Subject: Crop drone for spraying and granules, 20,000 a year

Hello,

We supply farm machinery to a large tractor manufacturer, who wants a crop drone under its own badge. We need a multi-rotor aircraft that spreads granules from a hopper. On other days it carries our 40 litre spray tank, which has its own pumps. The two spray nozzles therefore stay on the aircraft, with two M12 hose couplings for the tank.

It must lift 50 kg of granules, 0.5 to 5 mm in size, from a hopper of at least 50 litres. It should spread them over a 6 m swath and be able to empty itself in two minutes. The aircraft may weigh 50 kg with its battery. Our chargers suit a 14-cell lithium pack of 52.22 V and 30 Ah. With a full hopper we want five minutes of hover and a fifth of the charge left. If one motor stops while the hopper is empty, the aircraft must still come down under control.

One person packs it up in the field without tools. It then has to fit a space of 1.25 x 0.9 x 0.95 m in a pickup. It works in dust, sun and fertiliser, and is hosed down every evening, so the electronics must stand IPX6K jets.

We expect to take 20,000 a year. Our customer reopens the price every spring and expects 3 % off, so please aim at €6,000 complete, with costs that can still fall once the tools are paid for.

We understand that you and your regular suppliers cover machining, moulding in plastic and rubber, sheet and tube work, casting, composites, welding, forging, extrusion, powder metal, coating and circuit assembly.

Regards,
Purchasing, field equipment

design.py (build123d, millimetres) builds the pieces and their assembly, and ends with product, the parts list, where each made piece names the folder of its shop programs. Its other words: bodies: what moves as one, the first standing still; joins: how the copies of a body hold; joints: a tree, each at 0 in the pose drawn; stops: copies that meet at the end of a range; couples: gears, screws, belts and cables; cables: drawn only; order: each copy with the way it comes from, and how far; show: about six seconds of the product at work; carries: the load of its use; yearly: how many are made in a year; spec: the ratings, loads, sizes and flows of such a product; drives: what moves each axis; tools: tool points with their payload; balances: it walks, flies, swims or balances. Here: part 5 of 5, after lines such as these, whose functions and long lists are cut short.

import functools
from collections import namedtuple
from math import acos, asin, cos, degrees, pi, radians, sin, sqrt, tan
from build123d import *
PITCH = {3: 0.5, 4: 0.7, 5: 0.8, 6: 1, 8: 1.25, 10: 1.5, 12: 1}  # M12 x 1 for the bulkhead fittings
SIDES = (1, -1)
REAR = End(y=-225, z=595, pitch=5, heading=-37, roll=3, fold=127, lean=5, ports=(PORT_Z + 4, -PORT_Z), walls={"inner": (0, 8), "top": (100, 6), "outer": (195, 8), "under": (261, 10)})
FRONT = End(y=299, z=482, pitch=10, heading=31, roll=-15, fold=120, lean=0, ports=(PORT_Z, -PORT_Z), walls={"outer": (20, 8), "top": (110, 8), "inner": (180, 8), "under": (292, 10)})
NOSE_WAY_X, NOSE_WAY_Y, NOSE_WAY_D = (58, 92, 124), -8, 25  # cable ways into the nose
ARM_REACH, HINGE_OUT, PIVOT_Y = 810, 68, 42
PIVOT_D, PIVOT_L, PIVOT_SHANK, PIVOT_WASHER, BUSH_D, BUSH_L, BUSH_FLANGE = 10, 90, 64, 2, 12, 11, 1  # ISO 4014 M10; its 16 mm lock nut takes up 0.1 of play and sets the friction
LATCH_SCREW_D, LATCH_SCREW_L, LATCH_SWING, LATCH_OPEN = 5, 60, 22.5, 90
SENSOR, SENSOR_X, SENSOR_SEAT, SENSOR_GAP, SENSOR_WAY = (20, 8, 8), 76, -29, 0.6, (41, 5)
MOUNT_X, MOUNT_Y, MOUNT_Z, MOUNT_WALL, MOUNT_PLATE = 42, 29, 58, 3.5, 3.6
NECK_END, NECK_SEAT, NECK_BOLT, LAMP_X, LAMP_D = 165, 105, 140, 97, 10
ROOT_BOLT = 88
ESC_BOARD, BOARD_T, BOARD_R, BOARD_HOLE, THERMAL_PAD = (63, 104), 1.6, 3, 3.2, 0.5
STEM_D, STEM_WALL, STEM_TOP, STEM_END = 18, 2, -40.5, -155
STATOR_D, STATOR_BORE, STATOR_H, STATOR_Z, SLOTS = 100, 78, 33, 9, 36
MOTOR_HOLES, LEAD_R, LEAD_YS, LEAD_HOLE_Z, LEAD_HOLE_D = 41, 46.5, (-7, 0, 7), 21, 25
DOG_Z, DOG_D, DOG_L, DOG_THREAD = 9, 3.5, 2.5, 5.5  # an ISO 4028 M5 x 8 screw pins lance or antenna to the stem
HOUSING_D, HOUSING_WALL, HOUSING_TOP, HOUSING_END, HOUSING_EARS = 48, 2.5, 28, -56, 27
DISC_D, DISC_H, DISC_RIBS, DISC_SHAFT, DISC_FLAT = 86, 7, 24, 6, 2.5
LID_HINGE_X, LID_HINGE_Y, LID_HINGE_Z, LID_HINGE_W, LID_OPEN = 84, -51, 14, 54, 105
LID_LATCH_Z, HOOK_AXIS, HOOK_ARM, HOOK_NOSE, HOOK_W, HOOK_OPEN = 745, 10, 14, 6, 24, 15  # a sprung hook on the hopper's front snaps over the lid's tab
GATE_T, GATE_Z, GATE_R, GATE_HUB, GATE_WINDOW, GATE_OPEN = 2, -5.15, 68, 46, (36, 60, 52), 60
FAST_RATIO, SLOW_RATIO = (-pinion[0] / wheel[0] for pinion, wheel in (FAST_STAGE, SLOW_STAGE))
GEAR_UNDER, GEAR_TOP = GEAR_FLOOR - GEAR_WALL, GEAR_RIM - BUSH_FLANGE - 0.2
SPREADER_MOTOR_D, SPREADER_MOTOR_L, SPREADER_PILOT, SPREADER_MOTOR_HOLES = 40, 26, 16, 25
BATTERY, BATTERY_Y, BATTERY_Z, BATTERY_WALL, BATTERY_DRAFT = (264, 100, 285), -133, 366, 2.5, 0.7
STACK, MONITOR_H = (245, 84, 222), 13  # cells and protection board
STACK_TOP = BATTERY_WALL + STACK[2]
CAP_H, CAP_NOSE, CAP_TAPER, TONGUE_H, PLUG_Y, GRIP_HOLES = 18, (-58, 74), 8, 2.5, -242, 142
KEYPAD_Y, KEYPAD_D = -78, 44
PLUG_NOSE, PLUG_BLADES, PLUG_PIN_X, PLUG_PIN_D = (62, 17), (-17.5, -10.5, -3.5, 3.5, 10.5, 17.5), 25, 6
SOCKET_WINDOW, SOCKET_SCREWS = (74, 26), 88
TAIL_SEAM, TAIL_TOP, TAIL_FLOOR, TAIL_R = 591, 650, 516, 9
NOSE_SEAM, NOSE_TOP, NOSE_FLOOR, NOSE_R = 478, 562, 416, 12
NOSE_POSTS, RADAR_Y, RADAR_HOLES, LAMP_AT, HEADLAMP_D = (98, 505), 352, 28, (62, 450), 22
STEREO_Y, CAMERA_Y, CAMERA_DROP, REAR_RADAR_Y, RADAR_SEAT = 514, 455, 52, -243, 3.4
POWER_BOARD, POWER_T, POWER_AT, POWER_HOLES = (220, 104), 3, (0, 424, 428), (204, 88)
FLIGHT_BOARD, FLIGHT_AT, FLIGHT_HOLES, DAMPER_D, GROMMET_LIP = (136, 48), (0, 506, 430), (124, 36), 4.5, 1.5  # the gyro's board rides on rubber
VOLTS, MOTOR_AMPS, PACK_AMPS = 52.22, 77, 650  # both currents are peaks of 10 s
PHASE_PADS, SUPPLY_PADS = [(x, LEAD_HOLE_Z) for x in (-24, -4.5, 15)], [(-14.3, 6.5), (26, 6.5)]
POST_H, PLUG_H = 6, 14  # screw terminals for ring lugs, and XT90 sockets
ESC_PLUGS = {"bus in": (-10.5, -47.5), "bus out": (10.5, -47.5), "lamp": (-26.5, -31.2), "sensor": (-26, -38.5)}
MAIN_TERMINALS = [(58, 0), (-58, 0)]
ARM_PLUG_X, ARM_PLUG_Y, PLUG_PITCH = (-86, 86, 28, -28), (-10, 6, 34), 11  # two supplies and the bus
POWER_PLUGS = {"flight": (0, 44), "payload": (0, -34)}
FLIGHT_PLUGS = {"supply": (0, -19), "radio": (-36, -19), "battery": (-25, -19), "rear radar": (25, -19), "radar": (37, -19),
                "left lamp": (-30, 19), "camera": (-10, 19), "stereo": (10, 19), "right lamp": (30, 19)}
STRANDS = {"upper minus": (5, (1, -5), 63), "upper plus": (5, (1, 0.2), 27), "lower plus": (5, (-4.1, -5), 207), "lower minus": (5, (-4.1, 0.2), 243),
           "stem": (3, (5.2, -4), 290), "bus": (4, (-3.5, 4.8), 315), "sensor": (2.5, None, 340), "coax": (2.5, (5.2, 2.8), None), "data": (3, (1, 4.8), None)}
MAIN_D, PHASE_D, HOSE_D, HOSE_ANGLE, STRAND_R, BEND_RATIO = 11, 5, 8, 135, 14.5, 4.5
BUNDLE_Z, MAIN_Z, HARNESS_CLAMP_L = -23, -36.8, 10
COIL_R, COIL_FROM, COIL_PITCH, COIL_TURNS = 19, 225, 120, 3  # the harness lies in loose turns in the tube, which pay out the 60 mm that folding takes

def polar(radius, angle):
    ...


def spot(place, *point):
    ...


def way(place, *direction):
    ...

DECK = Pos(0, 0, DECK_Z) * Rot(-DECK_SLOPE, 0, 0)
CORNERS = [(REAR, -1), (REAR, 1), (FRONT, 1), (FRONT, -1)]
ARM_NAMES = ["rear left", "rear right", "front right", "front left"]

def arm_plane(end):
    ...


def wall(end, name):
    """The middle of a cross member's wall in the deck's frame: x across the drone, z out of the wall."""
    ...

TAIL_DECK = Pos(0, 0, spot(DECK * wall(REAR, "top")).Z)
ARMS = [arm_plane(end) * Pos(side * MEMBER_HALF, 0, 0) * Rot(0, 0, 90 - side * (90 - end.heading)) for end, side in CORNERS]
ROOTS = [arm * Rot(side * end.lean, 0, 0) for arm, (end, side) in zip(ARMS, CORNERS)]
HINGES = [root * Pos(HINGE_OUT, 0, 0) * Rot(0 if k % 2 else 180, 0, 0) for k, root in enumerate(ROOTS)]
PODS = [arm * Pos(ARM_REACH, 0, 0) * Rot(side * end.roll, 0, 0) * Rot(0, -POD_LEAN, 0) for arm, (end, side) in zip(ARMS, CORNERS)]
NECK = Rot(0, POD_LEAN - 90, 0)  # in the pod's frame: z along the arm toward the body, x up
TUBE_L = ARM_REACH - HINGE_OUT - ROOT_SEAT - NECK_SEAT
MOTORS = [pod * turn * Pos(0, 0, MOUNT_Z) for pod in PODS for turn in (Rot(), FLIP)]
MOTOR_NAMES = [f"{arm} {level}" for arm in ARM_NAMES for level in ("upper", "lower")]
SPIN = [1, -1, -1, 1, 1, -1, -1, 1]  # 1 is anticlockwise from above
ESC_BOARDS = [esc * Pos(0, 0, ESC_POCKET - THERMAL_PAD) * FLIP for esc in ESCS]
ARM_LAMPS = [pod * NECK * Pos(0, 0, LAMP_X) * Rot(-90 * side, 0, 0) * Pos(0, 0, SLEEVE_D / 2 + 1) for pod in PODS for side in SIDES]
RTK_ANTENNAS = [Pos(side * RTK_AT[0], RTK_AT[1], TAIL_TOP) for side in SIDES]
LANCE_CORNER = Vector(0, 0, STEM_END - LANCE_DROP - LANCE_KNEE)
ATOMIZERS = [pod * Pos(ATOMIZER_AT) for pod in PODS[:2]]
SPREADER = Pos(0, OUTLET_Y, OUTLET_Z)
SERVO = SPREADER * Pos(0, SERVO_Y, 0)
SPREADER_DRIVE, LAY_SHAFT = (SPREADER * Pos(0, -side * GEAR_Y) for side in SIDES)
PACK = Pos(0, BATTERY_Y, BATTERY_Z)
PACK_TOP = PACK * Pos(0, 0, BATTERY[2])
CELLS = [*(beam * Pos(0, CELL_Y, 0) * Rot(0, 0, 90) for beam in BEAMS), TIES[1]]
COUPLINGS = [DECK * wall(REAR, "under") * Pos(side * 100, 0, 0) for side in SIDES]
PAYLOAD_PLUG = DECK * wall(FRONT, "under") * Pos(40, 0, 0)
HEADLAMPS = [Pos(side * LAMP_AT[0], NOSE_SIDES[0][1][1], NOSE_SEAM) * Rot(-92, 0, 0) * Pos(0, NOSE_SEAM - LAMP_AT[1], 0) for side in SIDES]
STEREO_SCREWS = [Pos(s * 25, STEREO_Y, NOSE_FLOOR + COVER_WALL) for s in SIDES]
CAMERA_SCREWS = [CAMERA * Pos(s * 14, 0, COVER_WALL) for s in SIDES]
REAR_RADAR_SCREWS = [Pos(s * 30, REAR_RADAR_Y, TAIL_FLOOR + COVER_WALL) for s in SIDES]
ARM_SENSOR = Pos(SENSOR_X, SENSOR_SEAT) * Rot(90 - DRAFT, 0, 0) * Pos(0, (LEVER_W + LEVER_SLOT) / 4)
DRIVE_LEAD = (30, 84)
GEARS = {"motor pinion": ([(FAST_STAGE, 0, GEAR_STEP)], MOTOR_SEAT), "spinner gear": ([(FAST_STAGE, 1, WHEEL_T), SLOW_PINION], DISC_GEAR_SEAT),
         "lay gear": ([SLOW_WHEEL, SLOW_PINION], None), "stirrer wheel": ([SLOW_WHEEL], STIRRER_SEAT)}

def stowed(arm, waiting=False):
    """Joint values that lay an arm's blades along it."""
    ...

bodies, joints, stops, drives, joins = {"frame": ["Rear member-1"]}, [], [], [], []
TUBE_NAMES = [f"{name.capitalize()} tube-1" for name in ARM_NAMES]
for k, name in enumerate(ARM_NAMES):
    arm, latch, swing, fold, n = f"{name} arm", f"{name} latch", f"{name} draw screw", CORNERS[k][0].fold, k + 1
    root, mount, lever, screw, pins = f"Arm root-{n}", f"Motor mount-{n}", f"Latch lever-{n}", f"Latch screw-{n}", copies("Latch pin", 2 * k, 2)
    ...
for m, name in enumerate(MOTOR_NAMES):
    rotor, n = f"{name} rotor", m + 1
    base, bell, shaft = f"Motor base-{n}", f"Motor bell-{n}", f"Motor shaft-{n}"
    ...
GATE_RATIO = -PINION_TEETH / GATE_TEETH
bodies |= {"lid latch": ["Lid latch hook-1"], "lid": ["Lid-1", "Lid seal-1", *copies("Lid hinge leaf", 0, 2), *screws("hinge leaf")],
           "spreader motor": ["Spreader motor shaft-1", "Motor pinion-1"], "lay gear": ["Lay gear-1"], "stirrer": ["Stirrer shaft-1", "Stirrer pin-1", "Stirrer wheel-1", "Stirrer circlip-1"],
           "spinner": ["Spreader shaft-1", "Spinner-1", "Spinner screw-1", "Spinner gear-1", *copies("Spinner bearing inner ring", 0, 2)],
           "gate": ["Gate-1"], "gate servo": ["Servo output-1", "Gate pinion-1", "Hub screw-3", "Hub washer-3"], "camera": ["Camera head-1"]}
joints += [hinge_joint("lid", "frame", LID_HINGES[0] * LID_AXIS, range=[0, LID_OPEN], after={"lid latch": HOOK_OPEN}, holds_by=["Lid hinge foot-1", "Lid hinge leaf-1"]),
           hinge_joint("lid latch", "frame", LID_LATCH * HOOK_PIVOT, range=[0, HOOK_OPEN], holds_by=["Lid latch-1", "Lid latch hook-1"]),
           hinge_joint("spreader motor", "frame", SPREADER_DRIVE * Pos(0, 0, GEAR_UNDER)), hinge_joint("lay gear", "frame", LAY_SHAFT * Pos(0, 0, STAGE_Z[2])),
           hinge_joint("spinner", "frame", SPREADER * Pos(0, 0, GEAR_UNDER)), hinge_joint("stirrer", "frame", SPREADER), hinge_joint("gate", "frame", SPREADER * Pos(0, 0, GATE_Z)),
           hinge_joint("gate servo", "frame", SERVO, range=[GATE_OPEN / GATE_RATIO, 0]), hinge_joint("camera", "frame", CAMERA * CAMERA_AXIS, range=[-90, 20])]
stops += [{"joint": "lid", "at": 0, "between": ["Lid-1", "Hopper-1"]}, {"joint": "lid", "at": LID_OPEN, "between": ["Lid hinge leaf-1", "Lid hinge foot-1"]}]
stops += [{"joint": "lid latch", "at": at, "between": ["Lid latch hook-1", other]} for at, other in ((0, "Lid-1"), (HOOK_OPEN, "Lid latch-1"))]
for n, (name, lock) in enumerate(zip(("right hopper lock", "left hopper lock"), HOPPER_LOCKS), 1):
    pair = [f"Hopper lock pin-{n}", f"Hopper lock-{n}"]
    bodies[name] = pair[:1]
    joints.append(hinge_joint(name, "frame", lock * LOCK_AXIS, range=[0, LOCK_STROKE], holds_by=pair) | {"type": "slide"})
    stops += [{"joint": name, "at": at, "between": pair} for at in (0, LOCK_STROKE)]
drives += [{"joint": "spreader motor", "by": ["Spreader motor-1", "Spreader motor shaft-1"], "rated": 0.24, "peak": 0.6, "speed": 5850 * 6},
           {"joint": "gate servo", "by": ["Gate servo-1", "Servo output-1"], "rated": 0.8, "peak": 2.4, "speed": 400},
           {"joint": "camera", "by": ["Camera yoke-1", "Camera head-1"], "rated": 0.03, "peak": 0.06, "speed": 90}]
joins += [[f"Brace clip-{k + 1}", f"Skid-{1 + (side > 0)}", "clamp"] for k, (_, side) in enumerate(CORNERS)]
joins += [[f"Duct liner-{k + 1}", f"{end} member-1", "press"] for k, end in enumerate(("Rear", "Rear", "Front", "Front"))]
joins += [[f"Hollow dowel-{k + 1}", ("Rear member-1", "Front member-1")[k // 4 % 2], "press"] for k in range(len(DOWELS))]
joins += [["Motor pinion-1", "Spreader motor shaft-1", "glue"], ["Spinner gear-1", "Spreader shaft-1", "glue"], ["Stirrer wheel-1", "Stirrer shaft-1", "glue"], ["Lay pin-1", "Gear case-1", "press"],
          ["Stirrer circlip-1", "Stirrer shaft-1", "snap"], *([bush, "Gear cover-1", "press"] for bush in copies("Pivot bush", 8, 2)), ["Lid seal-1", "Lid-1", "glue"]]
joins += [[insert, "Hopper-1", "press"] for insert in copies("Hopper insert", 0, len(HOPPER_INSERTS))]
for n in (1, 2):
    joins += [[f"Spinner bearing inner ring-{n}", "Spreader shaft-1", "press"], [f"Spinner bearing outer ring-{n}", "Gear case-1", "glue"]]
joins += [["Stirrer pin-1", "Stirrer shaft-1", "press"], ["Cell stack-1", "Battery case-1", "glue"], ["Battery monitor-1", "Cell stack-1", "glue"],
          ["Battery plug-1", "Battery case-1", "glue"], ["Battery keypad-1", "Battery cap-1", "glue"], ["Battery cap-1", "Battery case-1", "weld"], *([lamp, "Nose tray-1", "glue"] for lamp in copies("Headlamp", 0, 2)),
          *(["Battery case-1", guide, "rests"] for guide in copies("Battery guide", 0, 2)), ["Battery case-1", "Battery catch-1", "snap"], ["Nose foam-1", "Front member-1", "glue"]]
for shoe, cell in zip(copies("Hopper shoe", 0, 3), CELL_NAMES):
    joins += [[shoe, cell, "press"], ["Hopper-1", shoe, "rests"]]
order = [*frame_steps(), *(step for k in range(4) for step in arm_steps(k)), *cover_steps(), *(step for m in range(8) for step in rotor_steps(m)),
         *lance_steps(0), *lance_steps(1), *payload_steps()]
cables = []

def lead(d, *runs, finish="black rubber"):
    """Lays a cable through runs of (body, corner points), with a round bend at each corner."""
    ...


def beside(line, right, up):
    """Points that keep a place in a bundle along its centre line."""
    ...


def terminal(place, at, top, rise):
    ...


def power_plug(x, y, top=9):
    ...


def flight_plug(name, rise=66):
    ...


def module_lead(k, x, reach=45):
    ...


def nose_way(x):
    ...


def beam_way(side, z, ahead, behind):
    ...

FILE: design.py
def harness(k):
    """Everything that runs from the nose to one arm."""
    (end, side), arm, pod, body, plug_x = CORNERS[k], ARMS[k], PODS[k], f"{ARM_NAMES[k]} arm", ARM_PLUG_X[k]
    if end is REAR:
        line = nose_way(side * NOSE_WAY_X[2]) + beam_way(side, BUNDLE_Z, 20, 16) + [spot(arm, 22, 0, -6)]
    else:
        line = nose_way(side * NOSE_WAY_X[0]) + [spot(arm_plane(end), side * 70, -8, -4), spot(arm, -22, 0, -12)]

    def in_frame(strand):
        right, up = STRANDS[strand][1]
        return beside(line, -side * right, up)

    def in_arm(angle):
        y, z = polar(STRAND_R, angle)
        coil = [spot(arm, COIL_FROM + COIL_PITCH * q / 4, *polar(COIL_R, 90 * q + angle + 45)) for q in range(4 * COIL_TURNS + 1)]
        return [*(spot(ROOTS[k], HINGE_OUT + ROOT_BOLT + x, y, z) for x in (-12, 14)), *coil, *(spot(pod * NECK, z, y, x) for x in (NECK_END, MOUNT_X + 40))]

    def strand(name, start, *finish):
        lead(STRANDS[name][0], ("frame", start + in_frame(name)), (body, [*in_arm(STRANDS[name][2]), *finish]))

    for n, level in enumerate(("upper", "lower")):
        board, motor, lamp = ESC_BOARDS[2 * k + n], MOTORS[2 * k + n], ARM_LAMPS[2 * k + n]
        middle, lug = spot(board.inverse() * pod).Z, BOARD_T + POST_H
        for pole, at, sense, height in zip(("plus", "minus"), SUPPLY_PADS, SIDES, (18, 24)):
            strand(f"{level} {pole}", power_plug(plug_x + sense * PLUG_PITCH / 2, ARM_PLUG_Y[n], POWER_T + PLUG_H), spot(board, at[0] - 20, at[1], height), spot(board, *at, lug))
        for y, at in zip(LEAD_YS, PHASE_PADS):
            bow = [spot(motor, LEAD_R + 13, y, z) for z in (-13, LEAD_HOLE_Z - MOUNT_Z)]
            lead(PHASE_D, (body, [*terminal(motor, (LEAD_R, y), STATOR_Z - 3.5, -8.5), *bow, *terminal(board, at, lug, middle - lug - y)[::-1]]))
        lead(2, (body, [*terminal(board, ESC_PLUGS["lamp"], 5, 17), spot(board, -34, -10, 22), spot(board, -60, 0, 19), *terminal(lamp, (0, 0), -8, -9)[::-1]]))
    upper, lower = ESC_BOARDS[2 * k:2 * k + 2]
    strand("bus", power_plug(plug_x, ARM_PLUG_Y[2]), spot(pod, -36, 5, -12), *terminal(upper, ESC_PLUGS["bus in"], 5, 14)[::-1])
    lead(3, (body, [*terminal(upper, ESC_PLUGS["bus out"], 5, 12), *(spot(pod, 18, 0, z) for z in (-30, 8)), *terminal(lower, ESC_PLUGS["bus in"], 5, 30)[::-1]]))
    sensor = [spot(HINGES[k] * ARM_SENSOR, -SENSOR[0] / 2, 0, SENSOR[2] / 2), *(spot(HINGES[k], x, y, 0) for x, y in ((SENSOR_WAY[0] + 13, -35), (SENSOR_WAY[0], -35.5), (SENSOR_WAY[0], -12)))]
    lead(STRANDS["sensor"][0], (body, [*sensor, *in_arm(STRANDS["sensor"][2]), spot(pod, -35, 8, -12), *terminal(upper, ESC_PLUGS["sensor"], 5, 17)[::-1]]))
    if end is FRONT:
        strand("stem", module_lead(1, side * 12), spot(pod, 0, 0, -12), spot(pod, 0, 0, STEM_END))
        if side > 0:
            lead(4, ("frame", module_lead(0, 4, 50) + in_frame("data")[:2] + terminal(PAYLOAD_PLUG, (0, 0), -7, -45)[::-1]))
        return
    knee, atomizer = pod * Pos(LANCE_CORNER), ATOMIZERS[k] * Pos(0, 0, HOUSING_END)
    strand("stem", module_lead(0, side * 20, 55), spot(pod, 4, 0, -14), spot(knee, 4, 0, -3), *terminal(atomizer, (10, 0), 28, 32)[::-1])
    lead(HOSE_D, ("frame", [*terminal(COUPLINGS[SIDES.index(side)], (0, 0), -7, -48), spot(arm, 0, -side * 10, -6)]),
         (body, [*in_arm(HOSE_ANGLE), spot(pod, -1.8, 0, 0), spot(knee, -1.8, 0, 0), *terminal(atomizer, (-10, 0), 34, 16)[::-1]]))
    lead(2.5, ("frame", module_lead(1, side * 24, 55) + in_frame("coax") + terminal(RTK_ANTENNAS[SIDES.index(side)], (0, 0), -8, -55)[::-1]))
    if side > 0:
        lead(3, ("frame", [*flight_plug("rear radar"), *in_frame("data"), spot(DECK * wall(REAR, "under"), 0, 0, -45), (0, REAR_RADAR_Y - 2.5, TAIL_FLOOR)]))
    else:
        lead(3, ("frame", flight_plug("battery") + in_frame("data") + terminal(TAIL_DECK, (0, PLUG_Y), -22, -30)[::-1]))


for k in range(4):
    harness(k)
for side, at, lamp in zip(SIDES, MAIN_TERMINALS, HEADLAMPS):
    socket = [spot(TAIL_DECK, side * x, PLUG_Y, -13) for x in (75, (SOCKET_WINDOW[0] - 1) / 2)]
    lead(MAIN_D, ("frame", power_plug(*at, POWER_T + POST_H) + nose_way(side * NOSE_WAY_X[1]) + beam_way(side, MAIN_Z, 20, 50) + socket))
    lead(2, ("frame", [*terminal(PACK, (side * 113, 0), STACK_TOP, 10), spot(PACK, side * 100, 0, STACK_TOP + 10)]), finish="copper")  # flat straps in the battery
    strap = [spot(PACK_TOP, side * x, y, z) for x, y, z in ((67, -28, -14), (66, -36, 8), (56, -64, 9), (20, -76, 9), (20, PLUG_Y + PLUG_NOSE[1] / 2 + 3 - BATTERY_Y, 9))]
    lead(3, ("frame", [spot(PACK, side * 70, -26, STACK_TOP + MONITOR_H), *strap]), finish="copper")
    lead(2, ("frame", [*flight_plug("right lamp" if side > 0 else "left lamp", 15), *terminal(lamp, (0, 0), -14, -14)[::-1]]))
lead(1, ("frame", [spot(PACK, 65, -35, STACK_TOP + MONITOR_H), *(spot(PACK_TOP, x, y, 12) for x, y in ((64, -41), (44, -58), (0, KEYPAD_Y))), spot(PACK_TOP, 0, KEYPAD_Y, CAP_H)]))
for cell, side, x in zip(CELLS, (1, -1, 1), (36, -36, 30)):
    over = [spot(DECK * wall(FRONT, "top"), side * (103 + abs(x)), y, 1.3) for y in (-42, 56)]
    ahead = spot(cell, 125 if cell is CELLS[2] else 170, 0, 4)
    lead(2.5, ("frame", [spot(cell, 7, 0, 4), ahead, *over, *module_lead(0, x, 29)[::-1]]))
for name, y in (("camera", CAMERA_Y), ("stereo", STEREO_Y)):
    x, edge = FLIGHT_PLUGS[name][0], FLIGHT_AT[1] + FLIGHT_BOARD[1] / 2 + 7
    lead(1.5, ("frame", [*flight_plug(name, 9), (x, edge, FLIGHT_AT[2] + 14), (x, edge, NOSE_FLOOR + 8), (0, y, NOSE_FLOOR + 8), (0, y, NOSE_FLOOR)]))
    gap = (x / 2 - 40, POWER_AT[1] + POWER_BOARD[1] / 2 + 5)
    lead(1.5, ("frame", [*module_lead(1, x / 2), (*gap, NOSE_SEAM + 15), (*gap, NOSE_FLOOR + 8), (-2, y, NOSE_FLOOR + 8), (-2, y, NOSE_FLOOR)]))  # video
lead(1.5, ("frame", power_plug(*POWER_PLUGS["flight"]) + terminal(Pos(FLIGHT_AT), FLIGHT_PLUGS["supply"], 8.5, 55)[::-1]))  # twelve-core ribbon
lead(3, ("frame", flight_plug("radio") + module_lead(1, 34)[::-1]))
lead(3, ("frame", [*flight_plug("radar"), (0, RADAR_Y, NOSE_TOP - 16), (0, RADAR_Y, NOSE_TOP)]))
lead(6, ("frame", power_plug(*POWER_PLUGS["payload"], 12) + module_lead(0, -8, 55)[::-1]))
lead(4, ("frame", [*terminal(PAYLOAD_PLUG, (3, 0), 24, 25), (36, 205, 330), (32, 172, 200), *terminal(SPREADER, DRIVE_LEAD, 18, -54),
                   spot(SPREADER, 20, 0, -36), spot(SPREADER_DRIVE, *polar(SPREADER_MOTOR_D / 2, 50), -36)]))
lead(3, ("frame", [*terminal(PAYLOAD_PLUG, (-3, 0), 24, 25), (30, 205, 330), spot(SERVO, 0, 32, 22), spot(SERVO, 0, 10, 22)]))


def running(turns):
    rotors = {f"{name} rotor": 360 * turns * SPIN[m] * SIDES[m % 2] for m, name in enumerate(MOTOR_NAMES)}
    return {**rotors, "spreader motor": -360 * turns / FAST_RATIO, **{f"{name} atomizer": -1080 * turns for name in ARM_NAMES[:2]}}  # drag tightens the discs' screws


WAITING, STOWED = ({joint: value + running(5).get(joint, 0) for arm in range(4) for joint, value in stowed(arm, waiting).items()} for waiting in (True, False))
show = [{"move": {"lid latch": HOOK_OPEN}, "seconds": 0.2}, {"move": {"lid": LID_OPEN}, "seconds": 0.6}, {"move": {"lid": 0}, "seconds": 0.6}, {"move": {"lid latch": 0}, "seconds": 0.2},
        {"move": {**running(1), "gate servo": GATE_OPEN / GATE_RATIO, "camera": -70}, "seconds": 1, "steady": True},
        {"move": running(5), "seconds": 3, "steady": True},
        {"move": {**WAITING, "gate servo": 0, "camera": 0, **{f"{name} latch": LATCH_OPEN for name in ARM_NAMES}}, "seconds": 1},
        {"move": {f"{name} draw screw": LATCH_SWING for name in ARM_NAMES}, "seconds": 0.4},
        {"move": {f"{name} arm": FRONT.fold for name in ARM_NAMES[2:]}, "seconds": 1},
        {"move": {joint: value for joint, value in STOWED.items() if value != WAITING[joint]}, "seconds": 0.4},
        {"move": {f"{name} arm": REAR.fold for name in ARM_NAMES[:2]}, "seconds": 1}]

BLACK_METAL, ANODISED, BLACK_PLASTIC, GREY_PLASTIC = "#1d1e21 paint", "#1d1e21 anodised", "#1a1b1d plastic", "#9b9ca6 plastic"

MADE = [
    ("aluminium 6063-T6", ANODISED, ["Rear member", "Front member", "Right beam", "Left beam", "Cross tie", "Brace clip", "Brace"]),
    ("aluminium 7075-T6", ANODISED, ["Latch lever"]),
    ("aluminium 6061-T6", ANODISED, ["Skid", "Lance", "Stem", "Lance collar"]),
    ("aluminium A380", BLACK_METAL, ["Leg socket", "Rear bracket", "Left rear bracket", "Front bracket", "Arm root", "Motor mount", "Controller case", "Motor base", "Motor bell", "Gear case", "Gear cover"]),
    ("aluminium 5052-H32", ANODISED, ["Blade clamp"]),
    ("stainless steel 304", "stainless steel", ["Gate", "Battery catch"]),
    ("stainless steel 303", "stainless steel", ["Motor shaft", "Blade sleeve", "Latch barrel", "Latch trunnion", "Spreader shaft", "Stirrer shaft"]),
    ("sintered steel", "steel", [name.capitalize() for name in GEARS]),
    ("PA6-GF30", "#2b303c plastic", ["CCW blade", "CW blade", "CCW blade underside", "CW blade underside"]),
    ("PA6-GF30", BLACK_PLASTIC, ["Left atomizer shell", "Right atomizer shell", "Spreader housing", "Spinner", "Battery guide", "Battery grip", "Hopper shoe", "Arm stay"]),
    ("acetal (POM)", BLACK_PLASTIC, ["Blade washer", "Atomizer disc", "Gate pinion"]),
    ("ASA", BLACK_PLASTIC, ["Left pod cover", "Right pod cover"]),
    ("ASA", GREY_PLASTIC, ["Upper tail cover", "Lower tail cover", "Nose cover", "Nose tray"]),
    ("ASA", "#3f4048 plastic", ["Lid"]),
    ("PC-ABS V0", "#232426 plastic", ["Battery case", "Battery cap"]),
    ("rubber", "black rubber", ["Harness clamp", "Duct liner", "Controller gasket", "Nose gasket"]),
    ("HDPE", "#dcdfec plastic", ["Hopper"]),
    ("FR4", "green plastic", ["Controller board", "Power board", "Flight board"]),
]
STANDARD = {
    "Latch screw": "ISO4762 M5x60", "Latch pin": "ISO2338 3x20", "Latch ring": "ORING 9.5x1.5", "Beam washer": "ISO7089 M6", "Blade bolt washer": "ISO7089 M8",
    "Controller board screw": "ISO7380 M3x8", "Damper screw": "TAPPING 2.9x13", "Stirrer seal": "ORING 10x1.2",
    "Pivot washer": "ISO7089 M10", "Pivot nut": "ISO7040 M10", "Antenna nut": "ISO4035 M10", "Lock nut": "ISO7040 M5",
    "Bearing outer ring": "BEARING 6805", "Bearing inner ring": "BEARING 6805", "Blade bolt": "ISO7380 M8x30", "Hopper screw": "ISO7380 M4x10", "Spinner screw": "ISO4762 M3x10",
    "Spinner bearing outer ring": "BEARING 688", "Spinner bearing inner ring": "BEARING 688", "Gear case screw": "ISO7380 M3x8", "Lay pin": "ISO2338 5x24",
    "Beam screw": "ISO4762 M6x30", "Tie screw": "ISO7380 M5x16", "Bracket screw": "ISO4762 M6x18", "Leg socket screw": "ISO7380 M5x10", "Leg bolt": "ISO4762 M5x45",
    "Brace bolt": "ISO4762 M5x30", "Tube bolt": "ISO4762 M5x70", "Load cell screw": "ISO7380 M4x16", "Guide screw": "ISO7380 M5x10", "Motor screw": "ISO4762 M5x12",
    "Controller screw": "ISO7380 M4x12", "Small screw": "ISO4762 M3x8", "Drive screw": "ISO4762 M3x10", "Hub screw": "ISO7380 M3x6", "Hub washer": "ISO7089 M3",
    "Long bracket screw": "ISO4762 M6x22", "Pinch screw": "ISO4762 M4x16", "Small tapping screw": "TAPPING 2.9x9.5", "Large tapping screw": "TAPPING 3.5x9.5", "Long tapping screw": "TAPPING 3.5x16",
}


def unit(name, grams, finish=BLACK_PLASTIC, **more):
    return {"bought": name, "grams": grams, "finish": finish, **more}


def threads(d, points, z0, z1, male=False):
    return [{"male": male, "d": d, "pitch": PITCH[d], "from": [x, y, z0], "to": [x, y, z1]} for x, y in points]


CENTRE = [(0, 0)]
ROTOR_MOTOR = "frameless brushless outrunner motor 100 x 33, 48 rpm/V, 52 V 4000 W"
ATOMIZER_MOTOR = "sealed brushless atomizer motor with drip valve, 52 V 120 W, 14000 rpm"
SPREADER_MOTOR = "sealed brushless motor 40 x 26 with 5 mm flatted shaft, 52 V 150 W, 5850 rpm"
GATE_SERVO = "waterproof 270 degree servo 40 x 20, 12 V 15 W"
GIMBAL = "12 megapixel camera on a tilt gimbal motor, 12 V 4 W"
TORQUE_HINGE = "stainless torque hinge 54 mm, 0.35 N m"
HOOK_LATCH = "spring-loaded nylon hook latch 54 mm with thumb paddle"
PLUNGER = "flanged spring-loaded indexing plunger 8 mm, 14 mm stroke, with rest position"
UNITS = {
    **{name[:-2]: unit(f"carbon fibre tube 50 x 2 x {TUBE_L}, ground and drilled", 270, "#232428 plastic", material="carbon fibre") for name in TUBE_NAMES},
    "Pivot bush": unit("flanged wrapped bronze bush 10 x 12 x 12", 5, "bronze", material="phosphor bronze"),
    "Pivot bolt": unit(f"hexagon bolt ISO 4014 M10 x {PIVOT_L}, grade 10.9", 66, "zinc steel", material="alloy steel 42CrMo4", threads=threads(PIVOT_D, CENTRE, -PIVOT_SHANK, -PIVOT_L, True)),
    "Pivot nut washer": unit("thick washer DIN 7989 for M10", 14, "zinc steel", material="mild steel S235"),
    "Hollow dowel": unit("hollow steel dowel 8 x 6.5 x 8", 1, "zinc steel", material="spring steel"),
    "Arm clip": unit("coated spring steel tool clip 50 mm", 37, BLACK_METAL, material="spring steel", flexible=True),
    "Stirrer pin": unit("stainless spring pin ISO 8752 5 x 80", 8, "stainless steel", material="stainless steel 420"),
    "Stem screw": unit("dog point set screw ISO 4028 M5 x 8", 1, "stainless steel", material="stainless steel 304", threads=threads(5, CENTRE, 0, -DOG_THREAD, True)),
    "Stem circlip": unit("DIN 471 circlip 17 x 1", 1, "blackened steel", material="spring steel", flexible=True),
    "Blade spring": unit("disc spring DIN 2093 C 25 x 12.2 x 0.7", 2, "blackened steel", material="spring steel", flexible=True),
    "Hopper insert": unit("knurled flanged brass insert M4", 3, "brass", material="brass C360", threads=threads(4, CENTRE, 0, -6.5)),
    "Thermal pad": unit("glass-reinforced insulating thermal pad 0.5 mm, adhesive on both sides", 7, GREY_PLASTIC, material="silicone"),
    "Stem bush": unit("EPDM cable bush 12 x 14", 1, "black rubber", material="rubber"),
    "Motor grommet": unit("EPDM sealing grommet 25 x 4 for three 5 mm leads", 4, "black rubber", material="rubber"),
    "Radar grommet": unit("EPDM cable grommet 4 x 8 x 6", 1, "black rubber", material="rubber"),
    "Antenna grommet": unit("EPDM cable grommet 10.5 x 14 x 2 with a 0.8 mm brim", 0.4, "black rubber", material="rubber"),
    "Board damper": unit("silicone damping grommet M3 for a 1.6 mm board", 0.1, "black rubber", material="silicone"),
    "Nose foam": unit("self-adhesive closed-cell EPDM foam tape 4 x 4", 1, "black rubber", material="foam"),
    "Shaft cap": unit("EPDM sealing plug for a 20 mm bore", 2, "black rubber", material="rubber"),
    "Beam plug": unit("EPDM blind grommet 11 x 2", 0.5, "black rubber", material="rubber"),
    "Hose way plug": unit("LDPE blanking plug 8 mm", 0.4),
    "Sensor bush": unit("EPDM cable bush 2.5 x 5", 0.1, "black rubber", material="rubber"),
    "Battery keypad": unit("sealed membrane push switch with four LEDs", 3),
    "Arm sensor": unit("inductive proximity sensor 8 x 8 x 20, 12 V, 2 mm on all metals", 4),
    "Arm lamp": unit("sealed LED navigation lamp 12 V 1 W", 4, "clear"),
    "Stator": unit(ROTOR_MOTOR, 720, "copper"),
    "Magnet ring": unit(ROTOR_MOTOR, 480, BLACK_METAL),
    "Circlip": unit("DIN 471 circlip 25 x 1.2", 2, "blackened steel", material="spring steel", flexible=True),
    "Atomizer motor": unit(ATOMIZER_MOTOR, 120, BLACK_METAL),
    "Atomizer shaft": unit(ATOMIZER_MOTOR, 14, "stainless steel", threads=threads(3, CENTRE, -6.8 - 2 * DISC_H, -12)),
    "Link antenna": unit("dipole antenna 2.4 and 5.8 GHz with mast socket", 30,
                         threads=[{"male": False, "d": 5, "pitch": PITCH[5], "from": [STEM_D / 2, 0, -DOG_Z], "to": [STEM_D / 2 + DOG_THREAD, 0, -DOG_Z]}]),
    "Lid hinge foot": unit(TORQUE_HINGE, 35, "stainless steel"),
    "Lid hinge leaf": unit(TORQUE_HINGE, 30, "stainless steel"),
    "Lid latch": unit(HOOK_LATCH, 14),
    "Lid latch hook": unit(HOOK_LATCH, 13),
    "Lid seal": unit("self-adhesive soft closed-cell EPDM foam tape 10 x 5", 6, "black rubber", material="foam"),
    "Hopper lock": unit(PLUNGER, 24, BLACK_METAL),
    "Hopper lock pin": unit(PLUNGER, 24, "blackened steel"),
    "Gate servo": unit(GATE_SERVO, 60),
    "Servo output": unit(GATE_SERVO, 7, "stainless steel", threads=threads(3, CENTRE, 0.2, 9)),
    "Spreader motor": unit(SPREADER_MOTOR, 135, BLACK_METAL, threads=threads(3, [(s * SPREADER_MOTOR_HOLES / 2, 0) for s in SIDES], GEAR_UNDER, GEAR_UNDER - 7)),
    "Spreader motor shaft": unit(SPREADER_MOTOR, 6, "stainless steel"),
    "Stirrer circlip": unit("stainless DIN 471 circlip 10 x 1", 0.4, "stainless steel", material="stainless steel 420", flexible=True),
    "Cell stack": unit("stack of 14 lithium-ion pouch cells, 52.22 V 30 Ah", 10900, "aluminium"),
    "Battery monitor": unit("battery protection board (BMS) 14S, 350 A and 650 A for 10 s, with power switch, fuse and thermistor", 380, "green plastic"),
    "Battery plug": unit("keyed blade connector, shrouded female half, 60 V, 350 A and 650 A for 10 s", 70),
    "Battery socket": unit("keyed blade connector, male half with guide pins and an insert that floats 1.5 mm, 60 V, 350 A and 650 A for 10 s", 110),
    "Payload module": unit("sealed motor driver and scale amplifier module 52 V, for spreader, pumps and atomizers", 110, BLACK_METAL),
    "Radio module": unit("sealed radio link and RTK receiver module 12 V 6 W", 100, BLACK_METAL),
    **{name: unit("beam load cell 50 kg with swivel button", 25, BLACK_METAL) for name in ("Side load cell", "Front load cell")},
    "Radar": unit("phased-array radar sensor, 360 degrees, 52 V 15 W", 480, GREY_PLASTIC, threads=threads(3, [polar(RADAR_HOLES, a) for a in (90, 210, 330)], 0, 8)),
    "Rear radar": unit("rear and height radar sensor 12 V 4 W", 110, threads=threads(3, [(screw.position.X, 0) for screw in REAR_RADAR_SCREWS], 0, -8)),
    "Stereo camera": unit("stereo camera module 12 V 3 W", 110, threads=threads(3, [(screw.position.X, 0) for screw in STEREO_SCREWS], 0, -8)),
    "Camera yoke": unit(GIMBAL, 60, threads=threads(3, [(screw.position.X, 0) for screw in CAMERA_SCREWS], 0, -8)),
    "Camera head": unit(GIMBAL, 50),
    "Headlamp": unit("sealed LED spot lamp 12 V 3 W", 18, "clear"),
    "RTK antenna": unit("dual-band RTK helix antenna", 35, GREY_PLASTIC, threads=threads(10, CENTRE, 0, -8, True)),
    "Grommet": unit("EPDM cable grommet 20 x 25 x 2", 2, "black rubber", material="rubber"),
    "Hose coupling": unit("self-sealing hose coupling M12", 10, threads=threads(12, CENTRE, 0, -7, True)),
    "Payload plug": unit("screw-locked round connector M12, M-coded, 6 contacts of 8 A", 20, threads=threads(12, CENTRE, 0, -7, True)),
}

product = {
    "name": "Coaxial eight-rotor agricultural drone with granule hopper",
    "yearly": 20000,
    "pieces": {**{name: {"folder": name.lower().replace(" ", "_"), "material": material, "finish": finish} for material, finish, names in MADE for name in names},
               **{name: {"bought": size} for name, size in STANDARD.items()}, **UNITS},
    "bodies": bodies,
    "joins": joins,  # screws without a lock nut have a locking patch; those in 2 mm aluminium walls are sheet-metal screws
    "joints": joints,
    "stops": stops,
    "couples": [{"follows": "gate", "drive": "gate servo", "ratio": GATE_RATIO, "between": ["Gate-1", "Gate pinion-1"]},
                {"follows": "spinner", "drive": "spreader motor", "ratio": FAST_RATIO, "between": ["Spinner gear-1", "Motor pinion-1"]},
                {"follows": "lay gear", "drive": "spinner", "ratio": SLOW_RATIO, "between": ["Lay gear-1", "Spinner gear-1"]},
                {"follows": "stirrer", "drive": "lay gear", "ratio": SLOW_RATIO, "between": ["Stirrer wheel-1", "Lay gear-1"]}],
    "drives": drives,
    # The hopper holds 56 litres. The spray tank, which carries the pumps, takes its place and plugs into the hose couplings.
    "tools": [{"on": "Hopper-1", "at": [0, 100, 550], "payload_kg": 50}],
    "carries": [{"on": ["Hopper-1"], "newtons": 490}],
    "balances": True,
    # Rails; the pack is 58.8 V when full, and every converter and bridge on it is a 100 V part behind a suppressor that clamps at 97 V
    #   52.22 V, 345 A, and 650 A for 10 s: cell stack > battery monitor (fuse and electronic main switch) > blade plug and socket > two 35 mm2 silicone leads > power board
    #   52.22 V, 77 A peak each, 616 A in all: power board > 100 A fuse > XT90 plug > two 6 mm2 leads > controller board > three 6 mm2 phase leads > stator; no brake or encoder
    #   52.22 V, 10 A fuse: power board > payload module > atomizer motors and load cells, and through the payload plug the spreader motor and, at 12 V, the gate servo
    #   52.22 V, 2 A fuse: power board > flight board > its three converters, and through a fuse the radar
    #   12 V, 1 A, twice: converters on the flight board > a fuse for each plug > rear radar and stereo camera; pilot's camera and headlamps
    #   12 V, 1 A: core converter on the flight board > fuse > radio module; the processor's 3.3 V regulator draws on this or the sensors' rail through diodes
    #   12 V, 0.3 A: converter on each controller board > gate drivers, and through a fuse arm lamp and arm sensor
    # Signals: a throttle line from the flight board to each controller; a CAN bus at 125 kbit/s, slow enough for its star of 2 m branches, for the controllers' readings,
    #   the arm sensors and the battery; coaxial leads from the radio module to four antennas and both cameras.
    # Stopping: the airframe has no stop button; the remote control stops the drives by throttle line and bus, and the battery's button cuts every rail.
    "cables": cables,
    "order": order,
    "show": show,
    "spec": {"grams": 50000, "volts": VOLTS, "loads": [{"on": "Motor mount-2", "newtons": 390, "way": way(PODS[1]), "at": spot(PODS[1])}]},
}
